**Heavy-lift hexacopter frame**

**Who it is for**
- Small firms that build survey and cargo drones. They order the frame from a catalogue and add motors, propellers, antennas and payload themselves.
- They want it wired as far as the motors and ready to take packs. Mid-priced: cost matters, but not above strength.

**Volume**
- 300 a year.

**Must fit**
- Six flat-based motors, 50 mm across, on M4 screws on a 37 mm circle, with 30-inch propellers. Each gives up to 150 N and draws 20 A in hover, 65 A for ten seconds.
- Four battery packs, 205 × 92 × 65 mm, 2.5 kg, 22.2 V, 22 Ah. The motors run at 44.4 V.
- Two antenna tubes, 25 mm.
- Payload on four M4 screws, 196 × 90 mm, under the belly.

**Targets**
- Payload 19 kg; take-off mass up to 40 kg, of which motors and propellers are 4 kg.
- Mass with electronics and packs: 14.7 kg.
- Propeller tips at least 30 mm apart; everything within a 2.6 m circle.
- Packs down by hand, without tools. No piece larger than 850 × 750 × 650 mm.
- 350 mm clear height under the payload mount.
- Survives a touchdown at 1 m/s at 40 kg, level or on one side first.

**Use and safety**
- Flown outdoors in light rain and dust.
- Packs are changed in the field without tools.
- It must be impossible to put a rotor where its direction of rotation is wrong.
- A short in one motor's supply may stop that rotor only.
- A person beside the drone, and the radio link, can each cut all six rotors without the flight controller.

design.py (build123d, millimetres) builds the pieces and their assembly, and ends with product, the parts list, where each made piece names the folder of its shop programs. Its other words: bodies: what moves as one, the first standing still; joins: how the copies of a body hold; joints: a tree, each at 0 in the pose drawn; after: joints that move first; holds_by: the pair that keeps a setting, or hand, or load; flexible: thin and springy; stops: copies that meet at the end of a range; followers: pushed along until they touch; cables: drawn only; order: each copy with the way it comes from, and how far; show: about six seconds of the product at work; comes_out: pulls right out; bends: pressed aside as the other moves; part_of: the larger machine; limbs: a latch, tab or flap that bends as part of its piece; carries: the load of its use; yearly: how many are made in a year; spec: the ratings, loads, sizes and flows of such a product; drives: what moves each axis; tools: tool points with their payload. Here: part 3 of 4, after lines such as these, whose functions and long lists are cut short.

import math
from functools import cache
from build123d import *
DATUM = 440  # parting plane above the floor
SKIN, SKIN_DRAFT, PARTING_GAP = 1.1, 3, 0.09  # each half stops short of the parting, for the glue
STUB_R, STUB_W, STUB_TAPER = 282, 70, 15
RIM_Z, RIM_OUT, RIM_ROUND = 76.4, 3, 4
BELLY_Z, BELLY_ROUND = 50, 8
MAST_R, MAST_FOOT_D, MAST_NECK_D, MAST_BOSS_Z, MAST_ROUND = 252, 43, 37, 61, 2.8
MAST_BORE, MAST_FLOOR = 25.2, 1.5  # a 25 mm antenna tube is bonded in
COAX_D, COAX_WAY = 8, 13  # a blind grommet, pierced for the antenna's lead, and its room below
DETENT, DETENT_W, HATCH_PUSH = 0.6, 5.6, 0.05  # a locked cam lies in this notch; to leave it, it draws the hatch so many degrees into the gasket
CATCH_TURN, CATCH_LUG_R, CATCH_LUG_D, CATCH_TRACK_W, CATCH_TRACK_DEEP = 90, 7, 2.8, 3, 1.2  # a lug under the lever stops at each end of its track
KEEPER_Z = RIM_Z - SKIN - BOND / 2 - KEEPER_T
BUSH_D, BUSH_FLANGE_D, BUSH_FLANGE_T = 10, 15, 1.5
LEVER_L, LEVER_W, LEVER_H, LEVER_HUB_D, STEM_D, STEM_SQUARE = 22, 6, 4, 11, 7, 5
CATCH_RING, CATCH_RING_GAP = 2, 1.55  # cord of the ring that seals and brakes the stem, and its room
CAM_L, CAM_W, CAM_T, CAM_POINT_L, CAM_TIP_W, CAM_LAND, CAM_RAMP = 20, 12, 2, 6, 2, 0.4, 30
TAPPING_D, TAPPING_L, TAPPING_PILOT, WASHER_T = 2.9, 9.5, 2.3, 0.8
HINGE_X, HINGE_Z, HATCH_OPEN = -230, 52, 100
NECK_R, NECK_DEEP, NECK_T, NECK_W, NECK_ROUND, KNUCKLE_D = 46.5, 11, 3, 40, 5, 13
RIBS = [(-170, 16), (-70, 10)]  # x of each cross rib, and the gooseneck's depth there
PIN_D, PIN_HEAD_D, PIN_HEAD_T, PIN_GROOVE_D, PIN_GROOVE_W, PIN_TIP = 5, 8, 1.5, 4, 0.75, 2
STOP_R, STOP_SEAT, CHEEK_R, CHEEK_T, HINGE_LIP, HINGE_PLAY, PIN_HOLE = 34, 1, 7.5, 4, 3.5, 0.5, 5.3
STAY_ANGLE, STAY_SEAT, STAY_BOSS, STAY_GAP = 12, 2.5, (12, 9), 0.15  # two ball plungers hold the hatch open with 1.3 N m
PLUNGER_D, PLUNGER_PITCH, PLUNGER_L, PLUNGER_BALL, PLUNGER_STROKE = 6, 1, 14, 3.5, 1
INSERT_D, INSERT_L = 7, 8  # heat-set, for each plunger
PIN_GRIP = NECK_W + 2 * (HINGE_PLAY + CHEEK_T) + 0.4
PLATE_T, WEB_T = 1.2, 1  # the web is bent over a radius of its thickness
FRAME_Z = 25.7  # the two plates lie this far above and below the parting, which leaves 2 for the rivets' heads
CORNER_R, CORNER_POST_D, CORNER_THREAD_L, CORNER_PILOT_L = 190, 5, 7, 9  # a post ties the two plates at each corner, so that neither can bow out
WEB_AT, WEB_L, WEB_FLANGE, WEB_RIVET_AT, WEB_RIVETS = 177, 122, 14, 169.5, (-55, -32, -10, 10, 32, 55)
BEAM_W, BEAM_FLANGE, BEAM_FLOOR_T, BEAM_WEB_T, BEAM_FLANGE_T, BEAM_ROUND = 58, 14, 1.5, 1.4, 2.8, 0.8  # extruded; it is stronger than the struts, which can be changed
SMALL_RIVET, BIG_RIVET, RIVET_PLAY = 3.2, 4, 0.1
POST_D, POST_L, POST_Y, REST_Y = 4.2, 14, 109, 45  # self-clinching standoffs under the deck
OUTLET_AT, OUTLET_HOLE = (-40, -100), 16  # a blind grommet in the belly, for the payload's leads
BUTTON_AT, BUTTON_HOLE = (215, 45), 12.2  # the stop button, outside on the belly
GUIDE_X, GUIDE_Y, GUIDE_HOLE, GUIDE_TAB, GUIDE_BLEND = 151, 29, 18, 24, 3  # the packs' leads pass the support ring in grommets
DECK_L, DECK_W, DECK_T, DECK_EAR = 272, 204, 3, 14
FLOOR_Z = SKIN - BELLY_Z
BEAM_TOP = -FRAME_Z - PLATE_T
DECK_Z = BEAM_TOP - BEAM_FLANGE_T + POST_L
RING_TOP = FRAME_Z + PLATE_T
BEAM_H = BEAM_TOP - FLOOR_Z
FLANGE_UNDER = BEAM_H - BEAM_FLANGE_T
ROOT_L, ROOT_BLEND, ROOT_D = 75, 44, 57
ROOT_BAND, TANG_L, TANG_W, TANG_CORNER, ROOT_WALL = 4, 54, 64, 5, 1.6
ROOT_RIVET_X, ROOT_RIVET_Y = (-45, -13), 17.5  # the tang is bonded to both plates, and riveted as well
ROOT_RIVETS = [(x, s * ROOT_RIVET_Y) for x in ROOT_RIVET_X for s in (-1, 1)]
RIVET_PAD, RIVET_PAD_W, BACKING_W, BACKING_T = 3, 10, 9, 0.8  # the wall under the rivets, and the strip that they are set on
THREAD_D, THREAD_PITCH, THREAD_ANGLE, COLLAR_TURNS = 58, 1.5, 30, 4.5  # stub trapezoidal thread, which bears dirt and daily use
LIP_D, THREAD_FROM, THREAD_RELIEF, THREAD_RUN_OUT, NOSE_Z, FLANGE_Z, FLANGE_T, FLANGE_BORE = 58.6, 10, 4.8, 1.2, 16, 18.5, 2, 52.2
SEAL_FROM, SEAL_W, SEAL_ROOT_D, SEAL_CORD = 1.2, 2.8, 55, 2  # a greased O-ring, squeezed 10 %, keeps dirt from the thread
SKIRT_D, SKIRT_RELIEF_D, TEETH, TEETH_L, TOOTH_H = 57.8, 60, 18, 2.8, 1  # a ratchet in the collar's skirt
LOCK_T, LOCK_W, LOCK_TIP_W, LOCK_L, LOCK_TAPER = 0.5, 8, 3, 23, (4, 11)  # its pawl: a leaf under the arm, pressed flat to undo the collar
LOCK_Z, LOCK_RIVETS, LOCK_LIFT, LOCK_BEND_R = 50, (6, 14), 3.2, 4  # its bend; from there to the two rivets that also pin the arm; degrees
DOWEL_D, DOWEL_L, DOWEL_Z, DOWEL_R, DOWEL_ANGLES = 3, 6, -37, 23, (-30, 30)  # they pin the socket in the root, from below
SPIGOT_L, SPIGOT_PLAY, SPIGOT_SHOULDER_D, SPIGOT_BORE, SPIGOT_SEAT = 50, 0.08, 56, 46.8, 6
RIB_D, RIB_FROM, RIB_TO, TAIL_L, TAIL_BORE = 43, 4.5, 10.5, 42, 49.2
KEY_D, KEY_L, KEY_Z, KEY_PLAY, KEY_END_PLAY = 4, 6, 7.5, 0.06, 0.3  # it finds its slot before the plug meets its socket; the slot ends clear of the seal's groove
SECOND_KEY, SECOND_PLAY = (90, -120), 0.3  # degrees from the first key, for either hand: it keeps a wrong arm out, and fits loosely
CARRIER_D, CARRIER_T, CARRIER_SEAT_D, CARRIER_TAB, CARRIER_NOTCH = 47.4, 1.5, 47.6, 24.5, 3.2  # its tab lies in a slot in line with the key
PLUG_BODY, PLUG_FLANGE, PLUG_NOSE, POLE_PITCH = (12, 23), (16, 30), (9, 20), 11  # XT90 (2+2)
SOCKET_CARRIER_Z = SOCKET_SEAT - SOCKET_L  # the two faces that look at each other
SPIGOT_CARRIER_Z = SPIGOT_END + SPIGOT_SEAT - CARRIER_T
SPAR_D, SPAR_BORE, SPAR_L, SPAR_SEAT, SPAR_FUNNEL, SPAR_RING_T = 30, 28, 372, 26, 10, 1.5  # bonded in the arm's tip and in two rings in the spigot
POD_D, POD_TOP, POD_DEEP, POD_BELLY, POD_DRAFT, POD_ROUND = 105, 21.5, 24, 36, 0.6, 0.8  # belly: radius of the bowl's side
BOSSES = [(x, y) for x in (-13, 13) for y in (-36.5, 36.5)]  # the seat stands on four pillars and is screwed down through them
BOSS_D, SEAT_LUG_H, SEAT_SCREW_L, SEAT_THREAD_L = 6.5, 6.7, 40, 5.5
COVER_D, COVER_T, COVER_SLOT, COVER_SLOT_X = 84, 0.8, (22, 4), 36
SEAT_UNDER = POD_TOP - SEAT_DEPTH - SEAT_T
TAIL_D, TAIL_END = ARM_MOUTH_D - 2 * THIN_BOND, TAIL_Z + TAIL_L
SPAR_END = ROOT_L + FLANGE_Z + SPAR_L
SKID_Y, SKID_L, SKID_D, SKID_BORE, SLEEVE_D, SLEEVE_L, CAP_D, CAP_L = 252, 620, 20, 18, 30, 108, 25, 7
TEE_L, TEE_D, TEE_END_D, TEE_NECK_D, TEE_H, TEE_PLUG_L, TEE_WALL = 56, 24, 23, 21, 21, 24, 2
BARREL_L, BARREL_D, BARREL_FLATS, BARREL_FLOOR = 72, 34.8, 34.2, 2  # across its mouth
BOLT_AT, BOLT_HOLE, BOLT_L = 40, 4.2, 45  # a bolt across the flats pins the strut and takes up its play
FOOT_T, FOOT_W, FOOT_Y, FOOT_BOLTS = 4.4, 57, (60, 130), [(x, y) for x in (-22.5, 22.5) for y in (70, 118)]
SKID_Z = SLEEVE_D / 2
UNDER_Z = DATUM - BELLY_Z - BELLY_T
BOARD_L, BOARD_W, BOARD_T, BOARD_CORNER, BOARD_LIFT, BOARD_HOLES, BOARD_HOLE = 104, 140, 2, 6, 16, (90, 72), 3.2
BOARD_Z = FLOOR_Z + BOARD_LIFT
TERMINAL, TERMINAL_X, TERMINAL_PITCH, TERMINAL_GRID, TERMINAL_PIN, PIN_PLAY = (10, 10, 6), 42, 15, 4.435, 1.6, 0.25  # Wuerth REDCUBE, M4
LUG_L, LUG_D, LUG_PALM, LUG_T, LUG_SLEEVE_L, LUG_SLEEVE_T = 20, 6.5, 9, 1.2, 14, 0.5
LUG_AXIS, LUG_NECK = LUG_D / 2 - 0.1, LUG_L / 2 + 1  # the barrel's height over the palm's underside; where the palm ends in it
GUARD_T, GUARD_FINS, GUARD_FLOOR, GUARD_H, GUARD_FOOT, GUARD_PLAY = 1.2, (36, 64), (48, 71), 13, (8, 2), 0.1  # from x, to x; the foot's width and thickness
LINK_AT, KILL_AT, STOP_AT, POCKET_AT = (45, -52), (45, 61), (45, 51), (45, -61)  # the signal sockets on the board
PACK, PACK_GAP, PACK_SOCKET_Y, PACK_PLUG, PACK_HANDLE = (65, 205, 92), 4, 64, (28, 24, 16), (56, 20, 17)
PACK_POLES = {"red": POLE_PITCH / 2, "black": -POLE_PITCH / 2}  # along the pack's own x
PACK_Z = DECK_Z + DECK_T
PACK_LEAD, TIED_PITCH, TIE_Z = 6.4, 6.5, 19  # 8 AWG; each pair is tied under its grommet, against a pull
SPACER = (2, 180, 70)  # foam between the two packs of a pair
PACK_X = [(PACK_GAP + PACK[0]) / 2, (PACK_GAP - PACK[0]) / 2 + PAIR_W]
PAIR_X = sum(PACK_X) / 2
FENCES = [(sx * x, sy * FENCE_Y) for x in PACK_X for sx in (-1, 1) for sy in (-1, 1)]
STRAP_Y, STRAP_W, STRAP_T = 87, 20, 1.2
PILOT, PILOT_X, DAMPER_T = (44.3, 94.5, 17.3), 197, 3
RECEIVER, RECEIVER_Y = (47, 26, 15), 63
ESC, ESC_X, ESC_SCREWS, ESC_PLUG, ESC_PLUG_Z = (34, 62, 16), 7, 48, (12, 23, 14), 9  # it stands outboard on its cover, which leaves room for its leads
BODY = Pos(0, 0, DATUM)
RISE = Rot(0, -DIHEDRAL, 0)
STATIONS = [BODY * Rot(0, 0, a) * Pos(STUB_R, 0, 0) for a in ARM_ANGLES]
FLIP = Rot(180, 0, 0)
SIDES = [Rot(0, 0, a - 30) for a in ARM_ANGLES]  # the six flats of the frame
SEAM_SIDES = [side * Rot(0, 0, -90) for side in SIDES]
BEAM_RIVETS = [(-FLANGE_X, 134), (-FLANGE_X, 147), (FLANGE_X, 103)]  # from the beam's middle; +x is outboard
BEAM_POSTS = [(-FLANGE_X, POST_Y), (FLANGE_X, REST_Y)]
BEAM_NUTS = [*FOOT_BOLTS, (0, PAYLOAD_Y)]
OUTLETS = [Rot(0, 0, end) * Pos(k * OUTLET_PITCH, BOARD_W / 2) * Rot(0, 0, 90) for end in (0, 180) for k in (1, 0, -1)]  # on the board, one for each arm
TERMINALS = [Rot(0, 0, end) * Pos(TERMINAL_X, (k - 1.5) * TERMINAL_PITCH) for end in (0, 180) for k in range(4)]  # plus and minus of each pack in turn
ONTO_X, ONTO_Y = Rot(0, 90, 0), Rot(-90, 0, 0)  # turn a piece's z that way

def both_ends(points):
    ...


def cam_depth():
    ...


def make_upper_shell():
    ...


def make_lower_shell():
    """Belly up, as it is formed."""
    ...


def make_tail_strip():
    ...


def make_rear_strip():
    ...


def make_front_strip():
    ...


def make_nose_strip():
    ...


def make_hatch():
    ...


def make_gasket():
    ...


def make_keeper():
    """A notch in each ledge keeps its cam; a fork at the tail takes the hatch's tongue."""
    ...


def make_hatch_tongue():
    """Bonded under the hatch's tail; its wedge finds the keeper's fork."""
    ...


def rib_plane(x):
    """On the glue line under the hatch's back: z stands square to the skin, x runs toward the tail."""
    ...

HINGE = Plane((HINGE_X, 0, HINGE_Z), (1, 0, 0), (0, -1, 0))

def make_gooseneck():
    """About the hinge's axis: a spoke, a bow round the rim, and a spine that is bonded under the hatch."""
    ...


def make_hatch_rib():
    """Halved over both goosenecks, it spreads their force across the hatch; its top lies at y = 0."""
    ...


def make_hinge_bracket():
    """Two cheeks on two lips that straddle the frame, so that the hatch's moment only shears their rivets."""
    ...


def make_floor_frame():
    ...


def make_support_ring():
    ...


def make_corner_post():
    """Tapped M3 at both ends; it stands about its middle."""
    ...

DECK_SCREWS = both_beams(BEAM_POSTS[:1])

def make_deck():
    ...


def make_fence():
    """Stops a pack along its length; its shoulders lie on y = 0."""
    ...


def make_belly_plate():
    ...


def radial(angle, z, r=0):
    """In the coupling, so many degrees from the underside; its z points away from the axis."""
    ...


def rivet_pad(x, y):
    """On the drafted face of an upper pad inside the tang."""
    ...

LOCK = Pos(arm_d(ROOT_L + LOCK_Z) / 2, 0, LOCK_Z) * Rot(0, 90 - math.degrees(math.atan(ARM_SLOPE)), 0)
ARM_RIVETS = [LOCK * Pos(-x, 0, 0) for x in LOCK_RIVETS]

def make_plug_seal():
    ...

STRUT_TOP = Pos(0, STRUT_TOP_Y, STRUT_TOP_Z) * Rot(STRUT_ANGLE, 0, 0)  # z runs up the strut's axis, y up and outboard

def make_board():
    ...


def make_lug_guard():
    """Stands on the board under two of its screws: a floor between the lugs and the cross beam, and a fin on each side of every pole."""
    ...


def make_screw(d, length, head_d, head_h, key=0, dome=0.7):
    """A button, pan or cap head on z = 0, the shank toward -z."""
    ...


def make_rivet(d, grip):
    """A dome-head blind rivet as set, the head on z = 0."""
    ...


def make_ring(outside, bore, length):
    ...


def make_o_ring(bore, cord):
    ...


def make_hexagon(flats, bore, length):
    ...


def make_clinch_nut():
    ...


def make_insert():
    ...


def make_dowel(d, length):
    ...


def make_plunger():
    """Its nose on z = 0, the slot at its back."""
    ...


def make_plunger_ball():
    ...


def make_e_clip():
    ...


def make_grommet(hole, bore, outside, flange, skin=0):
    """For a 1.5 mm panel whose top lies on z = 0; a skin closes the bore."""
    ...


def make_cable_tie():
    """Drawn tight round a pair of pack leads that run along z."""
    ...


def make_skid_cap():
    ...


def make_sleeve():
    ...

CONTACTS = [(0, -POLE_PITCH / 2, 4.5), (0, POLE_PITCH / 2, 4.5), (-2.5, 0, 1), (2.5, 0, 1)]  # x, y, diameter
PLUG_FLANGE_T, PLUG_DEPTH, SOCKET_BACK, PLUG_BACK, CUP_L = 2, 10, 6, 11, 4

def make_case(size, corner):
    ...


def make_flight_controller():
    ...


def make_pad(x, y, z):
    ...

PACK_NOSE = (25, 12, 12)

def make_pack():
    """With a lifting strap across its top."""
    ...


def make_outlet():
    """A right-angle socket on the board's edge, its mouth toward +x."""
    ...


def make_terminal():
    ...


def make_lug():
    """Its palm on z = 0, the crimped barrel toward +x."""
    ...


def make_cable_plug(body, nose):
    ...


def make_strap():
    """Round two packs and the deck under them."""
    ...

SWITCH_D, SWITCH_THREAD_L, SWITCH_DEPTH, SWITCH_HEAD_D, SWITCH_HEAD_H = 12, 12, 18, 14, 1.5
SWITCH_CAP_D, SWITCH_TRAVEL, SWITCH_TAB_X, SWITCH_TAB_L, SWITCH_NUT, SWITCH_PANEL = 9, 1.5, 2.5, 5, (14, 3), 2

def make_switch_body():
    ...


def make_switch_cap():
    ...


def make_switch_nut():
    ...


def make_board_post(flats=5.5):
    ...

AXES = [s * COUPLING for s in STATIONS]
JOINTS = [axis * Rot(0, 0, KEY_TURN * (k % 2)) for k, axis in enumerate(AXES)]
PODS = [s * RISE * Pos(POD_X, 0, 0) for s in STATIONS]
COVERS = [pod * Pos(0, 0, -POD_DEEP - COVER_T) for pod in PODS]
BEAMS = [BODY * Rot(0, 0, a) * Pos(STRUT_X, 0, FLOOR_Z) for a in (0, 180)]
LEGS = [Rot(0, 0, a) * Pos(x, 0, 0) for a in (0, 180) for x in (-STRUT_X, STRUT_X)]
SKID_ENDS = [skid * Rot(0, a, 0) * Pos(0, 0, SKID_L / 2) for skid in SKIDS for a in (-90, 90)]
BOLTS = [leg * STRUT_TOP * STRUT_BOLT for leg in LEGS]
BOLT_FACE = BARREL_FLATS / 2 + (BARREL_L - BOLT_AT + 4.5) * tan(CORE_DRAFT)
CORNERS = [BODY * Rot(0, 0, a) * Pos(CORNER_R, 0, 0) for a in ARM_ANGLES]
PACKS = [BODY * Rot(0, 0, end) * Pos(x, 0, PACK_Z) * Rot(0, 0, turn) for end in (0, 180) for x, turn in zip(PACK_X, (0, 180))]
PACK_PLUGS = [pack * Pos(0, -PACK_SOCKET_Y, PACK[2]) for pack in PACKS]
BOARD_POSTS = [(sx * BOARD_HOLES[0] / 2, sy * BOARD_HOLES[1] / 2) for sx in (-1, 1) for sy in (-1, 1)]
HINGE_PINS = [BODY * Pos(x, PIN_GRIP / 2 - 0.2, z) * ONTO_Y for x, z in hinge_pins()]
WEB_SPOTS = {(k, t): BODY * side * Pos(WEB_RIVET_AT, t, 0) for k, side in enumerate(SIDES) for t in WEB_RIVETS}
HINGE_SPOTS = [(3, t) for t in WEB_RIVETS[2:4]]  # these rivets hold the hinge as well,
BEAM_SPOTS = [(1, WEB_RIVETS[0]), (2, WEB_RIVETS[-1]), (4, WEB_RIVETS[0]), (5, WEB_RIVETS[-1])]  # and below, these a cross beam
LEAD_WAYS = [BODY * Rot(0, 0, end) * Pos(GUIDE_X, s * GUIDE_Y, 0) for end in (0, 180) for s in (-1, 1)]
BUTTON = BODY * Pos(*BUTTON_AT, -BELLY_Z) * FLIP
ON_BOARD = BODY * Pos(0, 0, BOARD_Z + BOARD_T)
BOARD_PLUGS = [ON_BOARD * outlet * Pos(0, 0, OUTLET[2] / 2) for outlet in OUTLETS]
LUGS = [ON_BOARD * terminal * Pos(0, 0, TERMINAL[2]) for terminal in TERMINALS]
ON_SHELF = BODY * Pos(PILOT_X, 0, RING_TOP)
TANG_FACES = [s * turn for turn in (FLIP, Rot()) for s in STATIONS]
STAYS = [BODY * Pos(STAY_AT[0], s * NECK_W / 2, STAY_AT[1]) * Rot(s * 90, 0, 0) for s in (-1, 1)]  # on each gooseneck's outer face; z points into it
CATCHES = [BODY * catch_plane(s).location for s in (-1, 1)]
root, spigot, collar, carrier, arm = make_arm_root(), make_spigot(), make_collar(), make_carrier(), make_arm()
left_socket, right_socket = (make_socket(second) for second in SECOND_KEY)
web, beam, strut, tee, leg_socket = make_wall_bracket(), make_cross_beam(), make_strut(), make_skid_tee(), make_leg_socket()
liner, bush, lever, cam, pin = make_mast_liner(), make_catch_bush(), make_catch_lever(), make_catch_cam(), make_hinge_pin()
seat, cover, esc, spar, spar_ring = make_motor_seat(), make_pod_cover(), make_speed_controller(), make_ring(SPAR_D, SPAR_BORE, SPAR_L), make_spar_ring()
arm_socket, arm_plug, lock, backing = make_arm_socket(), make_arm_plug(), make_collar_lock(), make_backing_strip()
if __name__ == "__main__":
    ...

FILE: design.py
    front_strip, rear_strip, fence = make_front_strip(), make_rear_strip(), make_fence()
    stay_insert, plunger, ball = make_insert(), make_plunger(), make_plunger_ball()
    tang_rivet, root_rivet = (make_rivet(BIG_RIVET, RING_TOP - rivet_pad(x, 0).position.Z + BACKING_T) for x in ROOT_RIVET_X)
    frame_rivet, web_rivet = (make_rivet(SMALL_RIVET, PLATE_T + second) for second in (BEAM_FLANGE_T, WEB_T))
    beam_rivet, hinge_rivet = (make_rivet(SMALL_RIVET, PLATE_T + WEB_T + third) for third in (BEAM_FLANGE_T, HINGE_LIP))
    arm_rivet = make_rivet(SMALL_RIVET, ARM_RIVETS[0].position.X + LOCK_T + 0.1 - TAIL_BORE / 2)
    clinch_nut, post, neck, rib = make_clinch_nut(), make_ring(POST_D, 3, POST_L), make_gooseneck(), make_hatch_rib()
    m3x6, m3x8 = (make_screw(3, length, 5.7, 1.65, 2) for length in (6, 8))
    seat_screw, strut_bolt = make_screw(3, SEAT_SCREW_L, 5.5, 3, 2.5, dome=0.1), make_screw(4, BOLT_L, 7, 4, 3, dome=0.1)
    m4x6, m4x12 = (make_screw(4, length, 7.6, 2.2, 2.5) for length in (6, 12))
    corner_post, lug_guard, lug_sleeve = make_corner_post(), make_lug_guard(), make_ring(LUG_D + 2 * LUG_SLEEVE_T, LUG_D - 0.04, LUG_SLEEVE_L)
    tapping_screw, m4_washer = make_screw(TAPPING_D, TAPPING_L, 5.5, 2.4), make_ring(9, 4.3, WASHER_T)
    lead_grommet, mast_grommet, tie = make_grommet(GUIDE_HOLE, 14, 22, 2), make_grommet(COAX_D, 5, 12, 1.8, skin=0.5), make_cable_tie()
    plug_seal, esc_plug = make_plug_seal(), make_cable_plug(ESC_PLUG, (*PLUG_NOSE, PLUG_DEPTH))
    seal_ring, friction_ring, e_clip = make_o_ring(SEAL_ROOT_D, SEAL_CORD), make_o_ring(STEM_D, CATCH_RING), make_e_clip()
    key, dowel, outlet_socket, terminal_block, lug = make_dowel(KEY_D, KEY_L), make_dowel(DOWEL_D, DOWEL_L), make_outlet(), make_terminal(), make_lug()
    lock_nut, board_post, cam_washer = make_hexagon(7, 4, 5), make_board_post(), make_ring(9, 3.2, WASHER_T)
    skid, sleeve, cap = make_ring(SKID_D, SKID_BORE, SKID_L), make_sleeve(), make_skid_cap()
    pack, pack_plug, strap, spacer = make_pack(), make_cable_plug(PACK_PLUG, PACK_NOSE), make_strap(), make_pad(*SPACER)
    receiver, receiver_pad = make_case(RECEIVER, 3), make_pad(*RECEIVER[:2], DAMPER_T)
    assembly = Compound(children=[
        BODY * Pos(0, 0, -RING_TOP) * make_floor_frame(),  # Floor frame-1
        BODY * Pos(0, 0, FRAME_Z) * make_support_ring(),  # Support ring-1
        *[BODY * side * Pos(WEB_AT, 0, 0) * Plane((0, 0, 0), (0, 1, 0), (-1, 0, 0)).location * web for side in SIDES],  # Wall bracket
        *[place * corner_post for place in CORNERS],  # Corner post
        *[place * turn * Pos(0, 0, RING_TOP) * m3x6 for turn in (FLIP, Rot()) for place in CORNERS],  # Corner screw
        *[place * beam for place in BEAMS],  # Cross beam
        *[place * Pos(x, y, BEAM_FLOOR_T) * clinch_nut for place in BEAMS for x, y in both_ends(BEAM_NUTS)],  # Clinch nut
        *[place * Pos(x, y, FLANGE_UNDER) * post for place in BEAMS for x, y in both_ends(BEAM_POSTS)],  # Deck post
        *[place * Pos(x, y, BEAM_H + PLATE_T) * frame_rivet for place in BEAMS for x, y in both_ends(BEAM_RIVETS)],  # Frame rivet
        *[at * FLIP * Pos(0, 0, RING_TOP) * web_rivet for which, at in WEB_SPOTS.items() if which not in HINGE_SPOTS + BEAM_SPOTS],  # Web rivet
        *[at * Pos(0, 0, RING_TOP) * web_rivet for which, at in WEB_SPOTS.items() if which not in HINGE_SPOTS],  # Web rivet
        *[WEB_SPOTS[which] * FLIP * Pos(0, 0, RING_TOP + BEAM_FLANGE_T) * beam_rivet for which in BEAM_SPOTS],  # Beam rivet
        *[WEB_SPOTS[which] * turn * Pos(0, 0, RING_TOP + HINGE_LIP) * hinge_rivet for turn in (FLIP, Rot()) for which in HINGE_SPOTS],  # Hinge rivet
        *[s * root for s in STATIONS],  # Arm root
        *[s * turn * rivet_pad(sum(ROOT_RIVET_X) / 2, y) * Pos(0, 0, -BACKING_T) * backing for s in STATIONS for turn in (FLIP, Rot()) for _, y in ROOT_RIVETS[:2]],  # Backing strip
        *[face * Pos(x, y, RING_TOP) * tang_rivet for face in TANG_FACES for x, y in ROOT_RIVETS[:2]],  # Tang rivet
        *[face * Pos(x, y, RING_TOP) * root_rivet for face in TANG_FACES for x, y in ROOT_RIVETS[2:]],  # Root rivet
        *[j * left_socket for j in JOINTS[::2]],  # Left socket
        *[j * right_socket for j in JOINTS[1::2]],  # Right socket
        *[axis * radial(a, DOWEL_Z, DOWEL_R) * dowel for axis in AXES for a in DOWEL_ANGLES],  # Socket pin
        *[j * Pos(0, 0, SEAL_FROM + SEAL_W / 2) * seal_ring for j in JOINTS],  # Collar ring
        *[j * Pos(0, 0, SOCKET_CARRIER_Z - CARRIER_T) * carrier for j in JOINTS],  # Carrier
        *[j * Pos(0, 0, SOCKET_CARRIER_Z) * arm_socket for j in JOINTS],  # Arm socket
        *[j * Pos(0, 0, SOCKET_CARRIER_Z + PLUG_FLANGE_T) * plug_seal for j in JOINTS],  # Plug seal
        BODY * make_upper_shell(),  # Upper shell-1
        BODY * FLIP * make_lower_shell(),  # Lower shell-1
        BODY * SEAM_SIDES[0] * make_tail_strip(),  # Tail strip-1
        *[BODY * turn * SEAM_SIDES[1] * rear_strip for turn in (Rot(), FLIP)],  # Rear strip
        *[BODY * turn * SEAM_SIDES[2] * front_strip for turn in (Rot(), FLIP)],  # Front strip
        BODY * SEAM_SIDES[3] * make_nose_strip(),  # Nose strip-1
        BODY * Pos(*OUTLET_AT, -BELLY_Z) * FLIP * make_grommet(OUTLET_HOLE, 12, 20, 2, skin=0.8),  # Payload grommet-1
        *[BODY * Pos(0, y, RING_TOP) * liner for y in (-MAST_R, MAST_R)],  # Mast liner
        *[BODY * Pos(0, y, RING_TOP + MAST_FLOOR) * mast_grommet for y in (-MAST_R, MAST_R)],  # Mast grommet
        BODY * Pos(0, 0, KEEPER_Z) * make_keeper(),  # Keeper-1
        BODY * Pos(0, 0, RIM_Z) * make_gasket(),  # Gasket-1
        BODY * make_hinge_bracket(),  # Hinge bracket-1
        *[place * pin for place in HINGE_PINS],  # Hinge pin
        *[place * Pos(0, 0, -PIN_GRIP - 0.72) * e_clip for place in HINGE_PINS],  # Hinge clip
        *[place * FLIP * Pos(0, 0, STAY_BOSS[1]) * stay_insert for place in STAYS],  # Stay insert
        *[place * Pos(0, 0, -STAY_GAP) * plunger for place in STAYS],  # Stay plunger

        *[place * Pos(0, 0, -PLUNGER_STROKE) * ball for place in STAYS],  # Stay ball
        *[BODY * HINGE.location * Pos(0, 0, z) * neck for z in (NECK_W / 2 - NECK_T, -NECK_W / 2)],  # Gooseneck
        *[BODY * rib_plane(x).location * Rot(90, 90, 0) * Pos(0, 0, -NECK_T / 2) * rib for x, _ in RIBS],  # Hatch rib
        BODY * make_hatch(),  # Hatch-1
        BODY * make_hatch_tongue(),  # Hatch tongue-1
        *[c * Rot(0, 0, turn) * bush for c, turn in zip(CATCHES, (0, -CATCH_TURN))],  # Catch bush
        *[c * lever for c in CATCHES],  # Catch lever
        *[c * Pos(0, 0, BUSH_FLANGE_T + CATCH_RING_GAP / 2) * friction_ring for c in CATCHES],  # Catch ring
        *[c * Pos(0, 0, -cam_depth() - CAM_T) * cam for c in CATCHES],  # Catch cam
        *[c * Pos(0, 0, -cam_depth() - CAM_T - WASHER_T) * cam_washer for c in CATCHES],  # Cam washer
        *[c * Pos(0, 0, -cam_depth() - CAM_T - WASHER_T) * FLIP * tapping_screw for c in CATCHES],  # Cam screw
        *[s * RISE * arm for s in STATIONS],  # Arm
        *[j * spigot for j in JOINTS],  # Spigot
        *[j * radial(a, KEY_Z, RIB_D / 2) * key for k, j in enumerate(JOINTS) for a in (0, SECOND_KEY[k % 2])],  # Key
        *[j * collar for j in JOINTS],  # Collar
        *[axis * Pos(0, 0, FLANGE_Z) * spar for axis in AXES],  # Spar
        *[axis * Pos(0, 0, z) * spar_ring for axis in AXES for z in (FLANGE_Z, TAIL_END - SPAR_RING_T)],  # Spar ring
        *[axis * LOCK * lock for axis in AXES],  # Collar lock
        *[axis * at * Pos(0, 0, LOCK_T) * arm_rivet for axis in AXES for at in ARM_RIVETS],  # Arm rivet
        *[j * Pos(0, 0, SPIGOT_CARRIER_Z) * carrier for j in JOINTS],  # Carrier
        *[j * Pos(0, 0, SPIGOT_CARRIER_Z) * FLIP * arm_plug for j in JOINTS],  # Arm plug
        *[pod * Pos(0, 0, SEAT_UNDER) * seat for pod in PODS],  # Motor seat
        *[place * cover for place in COVERS],  # Pod cover
        *[place * Pos(x, y, 0) * FLIP * seat_screw for place in COVERS for x, y in BOSSES],  # Cover screw
        *[place * Pos(ESC_X, 0, COVER_T) * esc for place in COVERS],  # Speed controller
        *[place * Pos(ESC_X - ESC[0] / 2, 0, COVER_T + ESC_PLUG_Z) * Rot(0, -90, 0) * esc_plug for place in COVERS],  # Controller plug
        *[place * Pos(ESC_X, s * ESC_SCREWS / 2, 0) * FLIP * m3x6 for place in COVERS for s in (-1, 1)],  # Controller screw
        Pos(0, 0, UNDER_Z) * make_belly_plate(),  # Belly plate-1
        *[leg * STRUT_TOP * leg_socket for leg in LEGS],  # Leg socket
        *[leg * Pos(x, y, UNDER_Z - FOOT_T) * FLIP * m4_washer for leg in LEGS for x, y in FOOT_BOLTS],  # Leg washer
        *[leg * Pos(x, y, UNDER_Z - FOOT_T - WASHER_T) * FLIP * m4x12 for leg in LEGS for x, y in FOOT_BOLTS],  # Leg screw
        *[place * turn * Pos(0, 0, BOLT_FACE) * m4_washer for place in BOLTS for turn in (Rot(), FLIP)],  # Pinch washer
        *[place * Pos(0, 0, BOLT_FACE + WASHER_T) * strut_bolt for place in BOLTS],  # Pinch screw
        *[place * FLIP * Pos(0, 0, BOLT_FACE + WASHER_T) * lock_nut for place in BOLTS],  # Pinch nut
        *[leg * Pos(0, SKID_Y, SKID_Z + TEE_H) * strut for leg in LEGS],  # Strut
        *[leg * Pos(0, SKID_Y, SKID_Z) * tee for leg in LEGS],  # Skid tee
        *[end * Pos(0, 0, -SKID_L) * skid for end in SKID_ENDS[::2]],  # Skid
        *[end * Pos(0, 0, -SLEEVE_L) * sleeve for end in SKID_ENDS],  # Skid sleeve
        *[end * cap for end in SKID_ENDS],  # Skid plug
        *[BODY * Pos(x, y, FLOOR_Z) * board_post for x, y in BOARD_POSTS],  # Board post
        *[Pos(x, y, UNDER_Z) * FLIP * m3x6 for x, y in BOARD_POSTS],  # Post screw
        BODY * Pos(0, 0, BOARD_Z) * make_board(),  # Power board-1
        *[ON_BOARD * Rot(0, 0, end) * lug_guard for end in (0, 180)],  # Lug guard
        *[ON_BOARD * Pos(x, y, GUARD_FOOT[1]) * m3x8 for x, y in BOARD_POSTS],  # Board screw
        *[ON_BOARD * outlet * outlet_socket for outlet in OUTLETS],  # Board socket
        *[place * ONTO_X * esc_plug for place in BOARD_PLUGS],  # Board plug
        *[ON_BOARD * terminal * terminal_block for terminal in TERMINALS],  # Pack terminal
        *[place * lug for place in LUGS],  # Pack lug
        *[place * Pos(LUG_NECK + 0.1, 0, LUG_AXIS) * ONTO_X * lug_sleeve for place in LUGS],  # Lug sleeve
        *[place * Pos(0, 0, LUG_T) * m4x6 for place in LUGS],  # Terminal screw
        ON_SHELF * make_pad(*PILOT[:2], DAMPER_T),  # Damper pad-1
        ON_SHELF * Pos(0, 0, DAMPER_T) * make_flight_controller(),  # Flight controller-1
        *[ON_SHELF * Pos(0, y) * receiver_pad for y in (RECEIVER_Y, -RECEIVER_Y)],  # Receiver pad
        *[ON_SHELF * Pos(0, y, DAMPER_T) * receiver for y in (RECEIVER_Y, -RECEIVER_Y)],  # Receiver
        BUTTON * make_switch_body(),  # Arming switch-1
        BUTTON * make_switch_cap(),  # Arming button-1
        BUTTON * Pos(0, 0, SWITCH_PANEL - SKIN) * make_switch_nut(),  # Switch nut-1
        BODY * Pos(0, 0, DECK_Z) * make_deck(),  # Battery deck-1
        *[BODY * Pos(x, y + DECK_T / 2, PACK_Z) * Rot(90, 0, 0) * fence for x, y in FENCES],  # Pack fence
        *[BODY * Pos(x, y, PACK_Z) * m3x8 for x, y in DECK_SCREWS],  # Deck screw
        *[place * pack for place in PACKS],  # Battery pack
        *[BODY * Pos(x, 0, PACK_Z + (PACK[2] - SPACER[2]) / 2) * spacer for x in (PAIR_X, -PAIR_X)],  # Pack spacer
        *[place * pack_plug for place in PACK_PLUGS],  # Pack plug
        *[place * Pos(0, 0, RING_TOP) * lead_grommet for place in LEAD_WAYS],  # Lead grommet
        *[place * Pos(0, 0, TIE_Z) * tie for place in LEAD_WAYS],  # Cable tie
        *[BODY * Pos(x, y, DECK_Z) * strap for x in (PAIR_X, -PAIR_X) for y in (-STRAP_Y, STRAP_Y)],  # Battery strap
    ])


# ---------------------------------------------------------------- product

def spot(place, *at):
    return [round(v, 3) for v in (place * Pos(*at or (0, 0, 0))).position]


def way(place, *along):
    return [round(v, 5) for v in (place * Pos(*along)).position - place.position]


def copies(name, *numbers):
    return [f"{name}-{n}" for n in numbers]


def run(name, count, block=1):
    """The copies of the block-th run of that many."""
    return copies(name, *range(count * (block - 1) + 1, count * block + 1))


def put(names, direction=None, travel=60, **more):
    return {"put": [names] if isinstance(names, str) else names, **({"from": direction, "travel": travel} if direction else {}), **more}


SIX, FOUR, TWO = range(1, 7), range(1, 5), (1, 2)
ABOVE, BELOW = [0, 0, 1], [0, 0, -1]
OUT = {k: way(j, 0, 0, 1) for k, j in zip(SIX, JOINTS)}
IN = {k: way(j, 0, 0, -1) for k, j in zip(SIX, JOINTS)}
UNSCREWED = 360 * COLLAR_TURNS
SOCKETS = {k: f"{('Right', 'Left')[k % 2]} socket-{(k + 1) // 2}" for k in SIX}


def arm_body(k):
    return [f"{name}-{k}" for name in ("Arm", "Spar", "Spigot", "Collar lock", "Arm plug", "Motor seat", "Pod cover", "Speed controller", "Controller plug")] + [
        f"Carrier-{k + 6}", *run("Key", 2, k), *run("Spar ring", 2, k), *run("Arm rivet", 2, k), *run("Cover screw", 4, k), *run("Controller screw", 2, k)]


def root_group(k):
    return {"group": f"root {k}", "steps": [
        put(SOCKETS[k]), put(f"Carrier-{k}", IN[k], 10), put(f"Arm socket-{k}", OUT[k], 80), put(f"Plug seal-{k}", OUT[k], 60),
        put(f"Arm root-{k}", IN[k], 60), put(f"Collar ring-{k}", OUT[k], 15),
        *[put(pin, way(AXES[k - 1] * radial(a, 0), 0, 0, 1), 10) for pin, a in zip(run("Socket pin", 2, k), DOWEL_ANGLES)],
        put(run("Backing strip", 4, k), way(STATIONS[k - 1], -1, 0, 0), 55)]}


def arm_steps(k):
    """Tabs, key and rivet holes clock every piece, so any arm fits any socket of its hand."""
    joint, up, down = JOINTS[k - 1], way(COVERS[k - 1], 0, 0, 1), way(COVERS[k - 1], 0, 0, -1)
    rings, under = run("Spar ring", 2, k), way(AXES[k - 1] * LOCK, 0, 0, 1)
    return [{"group": f"spigot {k}", "steps": [
        put(f"Spigot-{k}"), *[put(pin, way(joint * radial(a, 0), 0, 0, 1), 10) for pin, a in zip(run("Key", 2, k), (0, SECOND_KEY[(k - 1) % 2]))],
         put(f"Carrier-{k + 6}", IN[k], 15), put(f"Arm plug-{k}", IN[k], 30)]},
        put(f"@spigot {k}", OUT[k], 60),
        put(f"Collar-{k}", lead=THREAD_PITCH, at=spot(joint), path=[way(joint, 0, 0, COLLAR_TURNS * THREAD_PITCH), way(joint, 0, 0, 70)]),
        {"group": f"spar {k}", "steps": [put(f"Spar-{k}"), put(rings[1], IN[k], 60), put(rings[0], IN[k], 10)]}, put(f"@spar {k}", OUT[k], 60),
        put(f"Arm-{k}", OUT[k], SPAR_L),
        put(f"Collar lock-{k}", path=[way(AXES[k - 1] * LOCK, -2 * TEETH_L, 0, 0), [20 * v for v in under]]), put(run("Arm rivet", 2, k), under, 15),
        put(f"Motor seat-{k}", up, 20),
        {"group": f"cover {k}", "steps": [put(f"Pod cover-{k}"), put(f"Speed controller-{k}", up, 10), put(run("Controller screw", 2, k), down, 10),
                                         put(f"Controller plug-{k}", IN[k], 15)]},
        put(f"@cover {k}", down, 25), put(run("Cover screw", 4, k), down, SEAT_SCREW_L + 5)]


def leg_steps(k):
    """One skid with its two struts, pushed into their sockets and bolted."""
    pair, ends = (2 * k - 1, 2 * k), [way(end, 0, 0, 1) for end in SKID_ENDS[2 * k - 2:2 * k]]
    return [{"group": f"leg {k}", "steps": [
        put(f"Skid-{k}"),
        *[put(f"{name}-{n}", end, travel) for name, travel in (("Skid tee", 250), ("Skid sleeve", 115), ("Skid plug", 20)) for n, end in zip(pair, ends)],
        put(copies("Strut", *pair), ABOVE, 30)]},
        put(f"@leg {k}", way(LEGS[2 * k - 1] * STRUT_TOP, 0, 0, -1), BARREL_L + 3),
        *[put(name, way(BOLTS[n - 1], 0, 0, side), BOLT_L + 3) for n in pair
          for name, side in ((f"Pinch washer-{2 * n - 1}", 1), (f"Pinch screw-{n}", 1), (f"Pinch washer-{2 * n}", -1), (f"Pinch nut-{n}", -1))]]


def catch_steps(k):
    up, down = (way(CATCHES[k - 1], 0, 0, s) for s in (1, -1))
    return [put(f"Catch bush-{k}", up, 20), put(f"Catch ring-{k}", up, 5), put(f"Catch lever-{k}", up, 25),
            put(f"Catch cam-{k}", down, 5), put(f"Cam washer-{k}", down, 5), put(f"Cam screw-{k}", down, 12)]


def cable(d, colour, body, *points):
    """points: a place, a point in it and the way that the cable runs there."""
    return {"d": d, "finish": f"{colour} rubber", "through": [[body, spot(place, *at), way(place, *along)] for place, at, along in points]}


DUCT_Z = (BEAM_TOP + DECK_Z) / 2  # the leads run at this height under the deck
LEADS = [(4, "red", -1), (4, "black", 1), (2, "white", 0)]  # 12 AWG pair and a twisted signal pair; the side that each keeps
ARM_LANE, LEAD_BEND = 16.5, 3 * PACK_LEAD  # from a board plug to the lane in which its leads cross the beam
PAST_POST = 13  # the leads pass the corner post this far to one side
LOOP_R, LOOP_X, LOOP_Z, LOOP_LIFT = 12.2, 8, 2, 4.5  # a service loop over the controller gives 140 of slack, so that the cover hangs clear of the pod; the signal pair lies on top


def service_loop(pod, across, lift):
    """Out over the controller, round on its own side of the pod, and back down to the plug."""
    side, back = math.copysign(1, across), ESC_X - ESC[0] / 2 - ESC_PLUG[2]
    low, bend = ESC_PLUG_Z - POD_DEEP, math.pi * LOOP_R
    steepest = 2 * (LOOP_Z - low) / (LOOP_X - back + bend)
    points = [(pod, (back, across, LOOP_Z + lift), (1, 0, 0))]
    for x, angles in ((LOOP_X, range(0, 181, 45)), (back, range(180, 361, 45))):
        for turn in map(math.radians, angles):
            left = 2 - turn / math.pi  # of the second bend
            z, slope = (low + steepest * bend * left**2 / 2, steepest * left) if x == back else (LOOP_Z, 0)
            points.append((pod, (x + LOOP_R * math.sin(turn), across + side * LOOP_R * (1 - math.cos(turn)), z + lift),
                           tuple(Vector(math.cos(turn), side * math.sin(turn), -slope).normalized())))
    return points


def arm_cables(k):
    station, joint, plug, leads = STATIONS[k - 1], JOINTS[k - 1], BOARD_PLUGS[k - 1], []
    turn = (-1, 0, 1)[(k - 1) % 3]  # from the plug toward its arm
    for d, colour, side in LEADS:
        across, high, rise = side * POLE_PITCH / 2, 0 if side else CONTACTS[2][0], DATUM + DUCT_Z - plug.position.Z
        lane = (plug, (ESC_PLUG[2] + ARM_LANE - turn * side * d, turn * (ARM_LANE + d), rise), (0, turn, 0))
        leads.append(cable(d, colour, "frame", (plug, (ESC_PLUG[2], across, 0), (1, 0, 0)), *[lane] * abs(turn),
                           (station, (CORNER_R - STUB_R, across - (turn or 1) * PAST_POST, DUCT_Z), (1, 0, 0)),
                           (station, (-TANG_L / 2, across, 0), (1, 0, 0)), (joint, (high, across, SOCKET_CARRIER_Z - SOCKET_BACK - CUP_L), (0, 0, 1))))
        leads.append(cable(d, colour, f"arm {k}", (joint, (high, across, SPIGOT_CARRIER_Z + PLUG_BACK + CUP_L), (0, 0, 1)),
                           *[(AXES[k - 1], (high, across, z), (0, 0, 1)) for z in (TAIL_END, SPAR_END - ROOT_L)], *service_loop(PODS[k - 1], across, 0 if side else LOOP_LIFT)))
    return leads


def pack_cables(n):
    """Each lead leaves its own pole of the plug toward the pack's middle, turns to the end of the bay and comes back under the deck."""
    end, plug, top, leads = BODY * Rot(0, 0, 0 if n < 3 else 180), PACK_PLUGS[n - 1], PACK_Z + PACK[2] + PACK_PLUG[2] / 2, []
    for (colour, pole), side, lug in zip(PACK_POLES.items(), (-1, 1), LUGS[2 * n - 2:2 * n]):
        y = GUIDE_Y * (-1) ** n + side * TIED_PITCH / 2
        leads.append(cable(PACK_LEAD, colour, "frame", (plug, (pole, PACK_PLUG[1] / 2, PACK_PLUG[2] / 2), (0, 1, 0)),
                           *[(end, (x, y, top), (1, 0, 0)) for x in (PACK_X[1 - n % 2] + POLE_PITCH / 2 + LEAD_BEND + 1, GUIDE_X - LEAD_BEND - 1)],
                           *[(end, (GUIDE_X, y, z), BELOW) for z in (top - LEAD_BEND - 1, RING_TOP + 3, TIE_Z - 2, DUCT_Z + LEAD_BEND + 1)],
                           (end, (GUIDE_X - LEAD_BEND - 1, y, DUCT_Z), (-1, 0, 0)), *[(lug, (x, 0, LUG_AXIS), (-1, 0, 0)) for x in (LUG_NECK + LUG_SLEEVE_L, LUG_L)]))
    return leads


def shelf_cable(d, socket, y):
    """From a socket on the board, under the deck and up past the packs to a unit on the shelf."""
    bend, up, top = -BOARD_Z - BOARD_T + DUCT_Z, GUIDE_X - 6, RING_TOP + DAMPER_T + RECEIVER[2] / 2
    return cable(d, "grey", "frame", (ON_BOARD, socket, ABOVE), (BODY, (socket[0] + bend, socket[1], DUCT_Z), (1, 0, 0)), (BODY, (up - 12, socket[1], DUCT_Z), (1, 0, 0)),
                 *[(BODY, (up, socket[1], z), ABOVE) for z in (DUCT_Z + 12, top - 12)], (BODY, (PILOT_X - PILOT[0] / 2, y, top), (1, 0, 0)))


def made(folder, material, finish, **more):
    return {"folder": folder, "material": material, "finish": finish, **more}


def thread(male, d, pitch, start, end):
    return {"male": male, "d": d, "pitch": pitch, "from": start, "to": end}


WHITE, BLACK, NYLON, LAMINATE = "#e8ebe5 paint", "#1c1c1e paint", "PA6-GF30", "phenolic laminate"
SWITCH = "panel push button 12 mm, latching, flush, 2 A"
ARM_PLUG = "XT90 (2+2) flanged connector, 45 A, 90 A peak"
CABLE_PLUG = {"bought": "XT90 (2+2) cable plug, 45 A, 90 A peak", "material": "PA6", "finish": "yellow plastic", "grams": 8}
PLUNGER = "ball plunger M6 x 14, slot, steel, 7 to 14 N"
STRIPS = ["Tail strip-1", *run("Rear strip", 2), *run("Front strip", 2), "Nose strip-1"]
UNLOCKED, UNLATCHED = {f"lock {k}": LOCK_LIFT for k in SIX}, {"catch 1": CATCH_TURN, "catch 2": -CATCH_TURN}
GROMMET = {"material": "rubber", "finish": "black rubber", "flexible": True}
RIVET = {"material": "aluminium AlMg3.5", "finish": "aluminium", "set": True}

product = {
    "name": "Heavy-lift hexacopter airframe",
    "yearly": 300,
    "part_of": "hexacopter drone",  # its builder adds motors, propellers and antennas
    "pieces": {
        "Floor frame": made("floor_frame", "aluminium 7075-T6", "aluminium"),
        "Support ring": made("support_ring", "aluminium 7075-T6", "aluminium"),
        "Wall bracket": made("wall_bracket", "aluminium 5052-H32", "aluminium"),
        "Cross beam": made("cross_beam", "aluminium 6061-T6", "aluminium"),
        "Corner post": made("corner_post", "aluminium 6061-T6", "aluminium"),
        "Arm root": made("arm_root", NYLON, WHITE),
        "Backing strip": made("backing_strip", "aluminium 5052-H32", "aluminium"),
        "Left socket": made("left_socket", "aluminium 6061-T6", "black anodised"),
        "Right socket": made("right_socket", "aluminium 6061-T6", "black anodised"),
        "Carrier": made("carrier", LAMINATE, "black plastic"),
        "Upper shell": made("upper_shell", "ABS", WHITE),
        "Lower shell": made("lower_shell", "ABS", WHITE),
        **{f"{name} strip": made(f"{name.lower()}_strip", "ABS", "white plastic", flexible=True) for name in ("Tail", "Rear", "Front", "Nose")},
        "Mast liner": made("mast_liner", "aluminium 6061-T6", WHITE, inside="black paint"),
        "Gasket": made("gasket", "foam", "black foam"),
        "Plug seal": made("plug_seal", "foam", "black foam"),
        "Keeper": made("keeper", "aluminium 7075-T6", "aluminium"),
        "Hinge bracket": made("hinge_bracket", "PA12", "black plastic"),
        "Gooseneck": made("gooseneck", "aluminium 7075-T6", "aluminium"),
        "Hatch rib": made("hatch_rib", "aluminium 7075-T6", "aluminium"),
        "Hatch": made("hatch", "ABS", WHITE),
        "Hatch tongue": made("hatch_tongue", "PA12", "black plastic"),
        "Catch bush": made("catch_bush", "aluminium 6061-T6", "dark grey anodised"),
        "Catch lever": made("catch_lever", NYLON, WHITE),
        "Catch cam": made("catch_cam", "stainless steel 304", "stainless steel"),
        "Arm": made("arm", NYLON, WHITE),
        "Motor seat": made("motor_seat", "aluminium 6061-T6", WHITE),
        "Spigot": made("spigot", "aluminium 6061-T6", "black anodised"),
        "Collar": made("collar", "aluminium 6061-T6", "black anodised"),
        "Spar ring": made("spar_ring", LAMINATE, "black plastic"),
        "Collar lock": made("collar_lock", "stainless spring steel 301", "stainless steel", flexible=True),
        "Pod cover": made("pod_cover", "aluminium 5052-H32", "dark grey anodised"),
        "Belly plate": made("belly_plate", LAMINATE, "black plastic"),
        "Leg socket": made("leg_socket", NYLON, "black plastic"),
        "Strut": made("strut", "aluminium 6061-T6", BLACK),
        "Skid tee": made("skid_tee", NYLON, "black plastic"),
        "Power board": made("power_board", "FR4", "green plastic"),
        "Lug guard": made("lug_guard", "PA12", "black plastic"),
        "Battery deck": made("battery_deck", LAMINATE, "black plastic"),
        "Pack fence": made("pack_fence", LAMINATE, "black plastic"),
        "Clinch nut": {"bought": "CLINCH M4"},
        "Deck post": {"bought": f"STANDOFF M3x{POST_L}"},
        "Frame rivet": {"bought": "ISO 15973 sealed blind rivet 3.2 x 9.5", **RIVET, "grams": 0.4},
        "Web rivet": {"bought": "ISO 15973 sealed blind rivet 3.2 x 8", **RIVET, "grams": 0.35},
        "Arm rivet": {"bought": "ISO 15973 sealed blind rivet 3.2 x 8", **RIVET, "grams": 0.35},
        "Beam rivet": {"bought": "ISO 15973 sealed blind rivet 3.2 x 11", **RIVET, "grams": 0.45},
        "Hinge rivet": {"bought": "ISO 15973 sealed blind rivet 3.2 x 11", **RIVET, "grams": 0.45},
        "Root rivet": {"bought": "ISO 15973 sealed blind rivet 4 x 11", **RIVET, "grams": 0.8},
        "Tang rivet": {"bought": "ISO 15973 sealed blind rivet 4 x 9.5", **RIVET, "grams": 0.75},
        "Collar ring": {"bought": f"ORING {SEAL_ROOT_D}x{SEAL_CORD}"},
        "Catch ring": {"bought": f"ORING {STEM_D}x{CATCH_RING}"},
        "Hinge pin": {"bought": "grooved clevis pin 5 x 52 for a DIN 6799 clip", "material": "stainless steel 303", "finish": "stainless steel", "grams": 8.6},
        "Hinge clip": {"bought": f"DIN6799 {PIN_GROOVE_D}"},
        "Stay insert": {"bought": f"INSERT M{PLUNGER_D}x{INSERT_L}"},
        "Stay plunger": {"bought": PLUNGER, "material": "mild steel", "finish": "blackened steel", "grams": 2.36, "threads": [thread(True, PLUNGER_D, PLUNGER_PITCH, [0, 0, -PLUNGER_L], [0, 0, 0])]},
        "Stay ball": {"bought": PLUNGER, "material": "hardened steel", "finish": "hardened steel", "grams": 0.175},
        "Key": {"bought": f"ISO2338 {KEY_D}x{KEY_L}"},
        "Socket pin": {"bought": f"ISO2338 {DOWEL_D}x{DOWEL_L}"},
        "Cam washer": {"bought": "large washer ISO7093 M3, 9 x 0.8", "material": "stainless steel 304", "finish": "stainless steel", "grams": 0.35},
        "Cam screw": {"bought": f"TAPPING {TAPPING_D}x{TAPPING_L}"},
        # The machine screws are stainless and carry a nylon locking patch; the plain standard names them
        "Cover screw": {"bought": f"ISO4762 M3x{SEAT_SCREW_L}"},
        "Terminal screw": {"bought": "ISO7380 M4x6"},
        "Controller screw": {"bought": "ISO7380 M3x6"},
        "Post screw": {"bought": "ISO7380 M3x6"},
        "Corner screw": {"bought": "ISO7380 M3x6"},
        "Board screw": {"bought": "ISO7380 M3x8"},
        "Deck screw": {"bought": "ISO7380 M3x8"},
        "Leg screw": {"bought": "ISO7380 M4x12"},
        "Leg washer": {"bought": "ISO7089 M4"},
        "Pinch screw": {"bought": f"ISO4762 M4x{BOLT_L}"},
        "Pinch washer": {"bought": "ISO7089 M4"},
        "Pinch nut": {"bought": "ISO10511 M4"},
        "Board post": {"bought": f"hexagon standoff M3 x {BOARD_LIFT}, female-female, 5.5 across flats, aluminium", "material": "aluminium", "finish": "aluminium", "grams": 0.9,
                       "threads": [thread(False, 3, 0.5, [0, 0, z], [0, 0, BOARD_LIFT / 2]) for z in (0, BOARD_LIFT)]},
        "Skid": {"bought": "roll-wrapped carbon fibre tube 20 x 18 x 620", "material": "carbon fibre", "finish": "black plastic", "grams": 57},
        "Spar": {"bought": f"roll-wrapped carbon fibre tube {SPAR_D} x {SPAR_BORE} x {SPAR_L}", "material": "carbon fibre", "finish": "black plastic", "grams": 52},
        "Skid sleeve": {"bought": f"foam rubber sleeve {SLEEVE_D} x {SLEEVE_L} for tube dia. 20", "material": "foam", "finish": "black foam", "grams": 5},
        "Skid plug": {"bought": "domed rubber plug for tube dia. 20 x 1", "material": "rubber", "finish": "black rubber", "grams": 4},
        "Arm socket": {"bought": f"{ARM_PLUG}, female", "material": "PA6", "finish": "yellow plastic", "grams": 9},
        "Arm plug": {"bought": f"{ARM_PLUG}, male", "material": "PA6", "finish": "yellow plastic", "grams": 8},
        "Speed controller": {"bought": "potted FOC speed controller 61 V 80 A with XT90 (2+2) inlet, opto-coupled input and three 4 mm motor sockets", "material": "aluminium", "finish": "grey paint", "grams": 75,
                             "threads": [thread(False, 3, 0.5, [0, s * ESC_SCREWS / 2, 0], [0, s * ESC_SCREWS / 2, 7]) for s in (-1, 1)]},
        "Controller plug": CABLE_PLUG,
        "Board plug": CABLE_PLUG,
        "Board socket": {"bought": "XT90 (2+2) right-angle board socket, 45 A, 90 A peak", "material": "PA6", "finish": "yellow plastic", "grams": 7},
        "Pack terminal": {"bought": "through-hole screw terminal M4, 10 x 10, tinned brass", "material": "brass", "finish": "nickel", "grams": 4.5,
                          "threads": [thread(False, 4, 0.7, [0, 0, TERMINAL[2]], [0, 0, 0])]},
        "Pack lug": {"bought": "crimp ring lug 8 AWG, M4", "material": "copper", "finish": "nickel", "grams": 2.5},
        "Lug sleeve": {"bought": f"heat-shrink sleeve 9/3 x {LUG_SLEEVE_L}, 600 V, 125 C", "material": "HDPE", "finish": "black plastic", "grams": 0.2},
        "Flight controller": {"bought": "flight controller 5 V 2.5 W, three inertial units, barometer, 14 outputs", "material": "ABS", "finish": "black plastic", "grams": 75},
        "Receiver": {"bought": "radio receiver 2.4 GHz 5 V 0.5 W, inner antennas, one switched output", "material": "ABS", "finish": "dark grey plastic", "grams": 17},
        "Damper pad": {"bought": "double-sided damping foam pad 95 x 44 x 3", "material": "foam", "finish": "grey foam", "grams": 2},
        "Receiver pad": {"bought": "double-sided damping foam pad 47 x 26 x 3", "material": "foam", "finish": "grey foam", "grams": 1},
        "Arming switch": {"bought": SWITCH, "material": "stainless steel 304", "finish": "stainless steel", "grams": 5,
                          "threads": [thread(True, SWITCH_D, 0.75, [0, 0, 0], [0, 0, -SWITCH_THREAD_L])]},
        "Arming button": {"bought": SWITCH, "material": "stainless steel 304", "finish": "stainless steel", "grams": 0.8},
        "Switch nut": {"bought": SWITCH, "material": "nickel brass", "finish": "nickel", "grams": 1.1,
                       "threads": [thread(False, SWITCH_D, 0.75, [0, 0, -SWITCH_PANEL], [0, 0, -SWITCH_PANEL - SWITCH_NUT[1]])]},
        "Battery pack": {"bought": "lithium polymer battery 6S 22.2 V 22 Ah with BMS protection, thermistor, QS8 socket and lifting strap", "finish": "dark blue plastic", "material": "ABS", "grams": 2500},
        "Pack spacer": {"bought": "self-adhesive foam pad 180 x 70 x 2", "material": "foam", "finish": "grey foam", "grams": 2},
        "Pack plug": {"bought": "QS8-S anti-spark angle plug, 110 A, 200 A peak", "material": "PA6", "finish": "black plastic", "grams": 25},
        "Lead grommet": {"bought": "rubber grommet for a 18 mm hole, 18 x 14, 1.5 mm panel", **GROMMET, "grams": 1.56},
        "Payload grommet": {"bought": "rubber grommet, blind, for a 16 mm hole, 16 x 12, 1.5 mm panel", **GROMMET, "grams": 1.5},
        "Mast grommet": {"bought": "blind rubber grommet for an 8 mm hole, 8 x 5, 1.5 mm panel", **GROMMET, "grams": 0.5},
        "Cable tie": {"bought": "cable tie 2.5 x 100, nylon, 80 N", "material": "PA6", "finish": "white plastic", "grams": 0.3, "flexible": True},
        "Battery strap": {"bought": "hook-and-loop webbing strap 20 x 550", "material": "fabric", "finish": "black fabric", "grams": 10},
    },
    "bodies": {
        "frame": ["Floor frame-1"],
        **{f"arm {k}": arm_body(k) for k in SIX},
        **{f"collar {k}": [f"Collar-{k}"] for k in SIX},
        "hatch": ["Hatch-1", "Hatch tongue-1", *run("Gooseneck", 2), *run("Hatch rib", 2), *run("Catch bush", 2), *run("Catch ring", 2)],
        **{f"catch {k}": [f"{name}-{k}" for name in ("Catch lever", "Catch cam", "Cam washer", "Cam screw")] for k in TWO},
        **{f"stay {k}": [f"Stay ball-{k}"] for k in TWO},
        "button": ["Arming button-1"],
    },
    "joins": [
        *[[SOCKETS[k], f"{other}-{k}", "glue"] for k in SIX for other in ("Arm root", "Carrier")],
        *[[f"{a}-{k}", f"{b}-{k}", "glue"] for k in SIX for a, b in (("Arm socket", "Carrier"), ("Plug seal", "Arm socket"),
                                                                   ("Spigot", "Arm"), ("Spar", "Arm"), ("Motor seat", "Arm"))],
        *[[ring, f"{name}-{k}", "glue"] for k in SIX for ring in run("Spar ring", 2, k) for name in ("Spar", "Spigot")],
        *[[other, f"Arm root-{k}", "glue"] for k in SIX
          for other in ("Floor frame-1", "Support ring-1", *copies("Wall bracket", k, k % 6 + 1), *run("Backing strip", 4, k))],
        *[[pin, SOCKETS[k], "press"] for k in SIX for pin in run("Socket pin", 2, k)],
        *[[f"Carrier-{k + 6}", f"{name}-{k}", "glue"] for k in SIX for name in ("Spigot", "Arm plug")],
        *[[pin, f"Spigot-{k}", "press"] for k in SIX for pin in run("Key", 2, k)],
        *[[f"{half} shell-1", f"Arm root-{k}", "glue"] for k in SIX for half in ("Upper", "Lower")],
        *[[strip, f"{half} shell-1", "glue"] for strip in STRIPS for half in ("Upper", "Lower")],
        ["Upper shell-1", "Lower shell-1", "glue"], ["Gasket-1", "Upper shell-1", "glue"], ["Keeper-1", "Upper shell-1", "glue"],
        *[[part, "Hatch-1", "glue"] for part in ("Hatch tongue-1", *run("Gooseneck", 2), *run("Hatch rib", 2))],
        *[[rib, neck, "glue"] for rib in run("Hatch rib", 2) for neck in run("Gooseneck", 2)],
        *[[liner, other, "glue"] for liner in run("Mast liner", 2) for other in ("Upper shell-1", "Support ring-1")],
        *[[insert, "Hinge bracket-1", "press"] for insert in run("Stay insert", 2)],
        *[[bush, "Hatch-1", "glue"] for bush in run("Catch bush", 2)],
        *[[part, f"Cross beam-{k}", "press"] for k in TWO for part in run("Clinch nut", 10, k) + run("Deck post", 4, k)],
        *[[f"Strut-{n}", f"Skid tee-{n}", "glue"] for n in FOUR],
        *[[f"{name}-{n}", f"Skid-{(n + 1) // 2}", how] for n in FOUR for name, how in (("Skid tee", "glue"), ("Skid sleeve", "press"), ("Skid plug", "press"))],
        *[[pad, other, "glue"] for pad, unit in (("Damper pad-1", "Flight controller-1"), ("Receiver pad-1", "Receiver-1"), ("Receiver pad-2", "Receiver-2")) for other in (unit, "Support ring-1")],
        *[[fence, "Battery deck-1", "glue"] for fence in run("Pack fence", 8)],
        *[[part, "Power board-1", "solder"] for part in run("Board socket", 6) + run("Pack terminal", 8)],
        *[[sleeve, lug, "press"] for sleeve, lug in zip(run("Lug sleeve", 8), run("Pack lug", 8))],  # shrunk on
        # Plugs hold by their sprung contacts and pull out by hand
        *[[f"Pack plug-{n}", f"Battery pack-{n}", "press"] for n in FOUR],
        *[[f"{plug}-{k}", f"{socket}-{k}", "press"] for k in SIX for plug, socket in (("Controller plug", "Speed controller"), ("Board plug", "Board socket"))],
        *[[f"Pack spacer-{k}", f"Battery pack-{2 * k}", "glue"] for k in TWO],
        # The straps close by hook and loop
        *[[strap, other, "tie"] for k in TWO for strap in run("Battery strap", 2, k) for other in (*run("Battery pack", 2, k), "Battery deck-1")],
    ],

    "joints": [
        *[{"name": f"arm {k}", "type": "slide", "on": "frame", "moves": f"arm {k}", "at": spot(JOINTS[k - 1]), "axis": OUT[k], "range": [0, SPIGOT_L],
           "comes_out": True, "after": {f"lock {k}": LOCK_LIFT, f"collar {k}": UNSCREWED}} for k in SIX],
        *[{"name": f"collar {k}", "type": "screw", "on": f"arm {k}", "moves": f"collar {k}", "at": spot(JOINTS[k - 1]), "axis": OUT[k], "pitch": THREAD_PITCH,
           "range": [0, UNSCREWED], "comes_out": True, "after": {f"lock {k}": LOCK_LIFT}, "holds_by": [f"Collar lock-{k}", f"Collar-{k}"]} for k in SIX],
        {"name": "hatch", "type": "hinge", "on": "frame", "moves": "hatch", "at": spot(BODY, HINGE_X, 0, HINGE_Z), "axis": [0, -1, 0], "range": [-HATCH_PUSH, HATCH_OPEN],
         "after": UNLATCHED, "holds_by": ["Stay ball-1", "Gooseneck-1"]},
        *[{"name": name, "type": "hinge", "on": "hatch", "moves": name, "at": spot(CATCHES[k - 1]), "axis": way(CATCHES[k - 1], 0, 0, 1), "range": sorted((0, turn)),
           "after": {"hatch": -HATCH_PUSH}, "holds_by": [f"Catch ring-{k}", f"Catch lever-{k}"]} for k, (name, turn) in zip(TWO, UNLATCHED.items())],
        *[{"name": f"stay {k}", "type": "slide", "on": "frame", "moves": f"stay {k}", "at": spot(STAYS[k - 1]), "axis": way(STAYS[k - 1], 0, 0, 1),
           "range": [-STAY_GAP, PLUNGER_STROKE - STAY_GAP]} for k in TWO],
        {"name": "button", "type": "slide", "on": "frame", "moves": "button", "at": spot(BUTTON, 0, 0, SWITCH_HEAD_H), "axis": ABOVE, "range": [0, SWITCH_TRAVEL]},
    ],
    "limbs": [{"name": f"lock {k}", "of": f"Collar lock-{k}", "box": [[0, -LOCK_W, -1], [LOCK_L + 1, LOCK_W, LOCK_W]],
               "at": spot(axis * LOCK), "axis": way(axis * LOCK, 0, 1, 0), "range": [0, LOCK_LIFT]} for k, axis in zip(SIX, AXES)],
    "bends": [["Gasket-1", "Hatch-1"]],
    "followers": [{"joint": f"stay {k}", "between": [f"Stay ball-{k}", f"Gooseneck-{k}"], "toward": 1} for k in TWO],
    "drives": [],  # it is sold without motors; all its joints are worked by hand
    "stops": [{"joint": "hatch", "at": HATCH_OPEN, "between": ["Gooseneck-1", "Hinge pin-2"]},
              *[{"joint": name, "at": at, "between": [f"Catch lever-{k}", f"Catch bush-{k}"]} for k, (name, turn) in zip(TWO, UNLATCHED.items()) for at in (0, turn)],
              *[{"joint": f"arm {k}", "at": 0, "between": [f"Spigot-{k}", SOCKETS[k]]} for k in SIX]],
    # Rails. 44.4 V (50.4 full): four 6S packs, each with its own BMS cut-out, two in series and two such strings in parallel, linked on the power board.
    #   Their lugs are sleeved, and lie between the fins of a guard that also covers the cross beam.
    #   A string gives 60 A in hover at 40 kg and 195 A for ten seconds at full thrust, through QS8 plugs and 8 AWG leads (23 A/mm2: 28 K warmer by then).
    #   A 200 A, 58 V main fuse on the board links the two packs of each string.
    #   Through the shunts to six outlets, each with an 80 A fuse and a 100 V MOSFET in its return: 20 A in hover, 65 A for ten seconds;
    #   a 12 AWG pair and XT90 plugs to each 80 A controller. A short in one arm stops that rotor alone, if the packs' cut-outs wait for its fuse. A fused 5 A socket feeds the payload.
    # 5 V, 1 A: the board's step-down converter feeds the flight controller by the link cable, and each receiver by its own cable.
    # Signals: the link cable brings six throttle lines to the board, and a twisted pair takes each on through its arm's connector;
    #   it takes back current, voltage, the receiver's channels and the state of the stop.
    # Stop: each MOSFET has a gate feed and a pull-down transistor of its own, so a failed one leaves the other five on. The latching button under the tail
    #   or either receiver's switched output works all six through one filtered Schmitt trigger, which takes over 400 ohms across the button as open; none
    #   passes the flight controller. Receiver-2 hears the pocket transmitter, and stops the rotors only on command, never on a lost signal.
    #   The button stays pressed while the packs are plugged in and the hatch is shut; the pilot lets it out, stands clear and arms by radio.
    # The frame is sold without motors and propellers: each controller ends in its motor sockets, and no axis is driven.
    "cables": [
        *[lead for k in SIX for lead in arm_cables(k)],
        *[lead for n in FOUR for lead in pack_cables(n)],
        shelf_cable(3.2, LINK_AT, 8 - PILOT[1] / 2), shelf_cable(2.5, KILL_AT, RECEIVER_Y), shelf_cable(2.5, POCKET_AT, -RECEIVER_Y),
        *[cable(1.4, colour, "frame", (BUTTON, (s * SWITCH_TAB_X, 0, -SWITCH_DEPTH - SWITCH_TAB_L), (0, 0, -1)), (BODY, (WEB_AT + 15, BUTTON_AT[1] + s, -6), (-1, 0, 0)),
                (BODY, (WEB_AT - 5, BUTTON_AT[1] + s, -6), (-1, 0, 0)), *[(BODY, (x, STOP_AT[1] + s, DUCT_Z), (-1, 0, 0)) for x in (DECK_L / 2 + 3, STOP_AT[0] + 10)],
                (ON_BOARD, (STOP_AT[0], STOP_AT[1] + s), BELOW)) for s, colour in ((-0.7, "blue"), (0.7, "black"))],
    ],
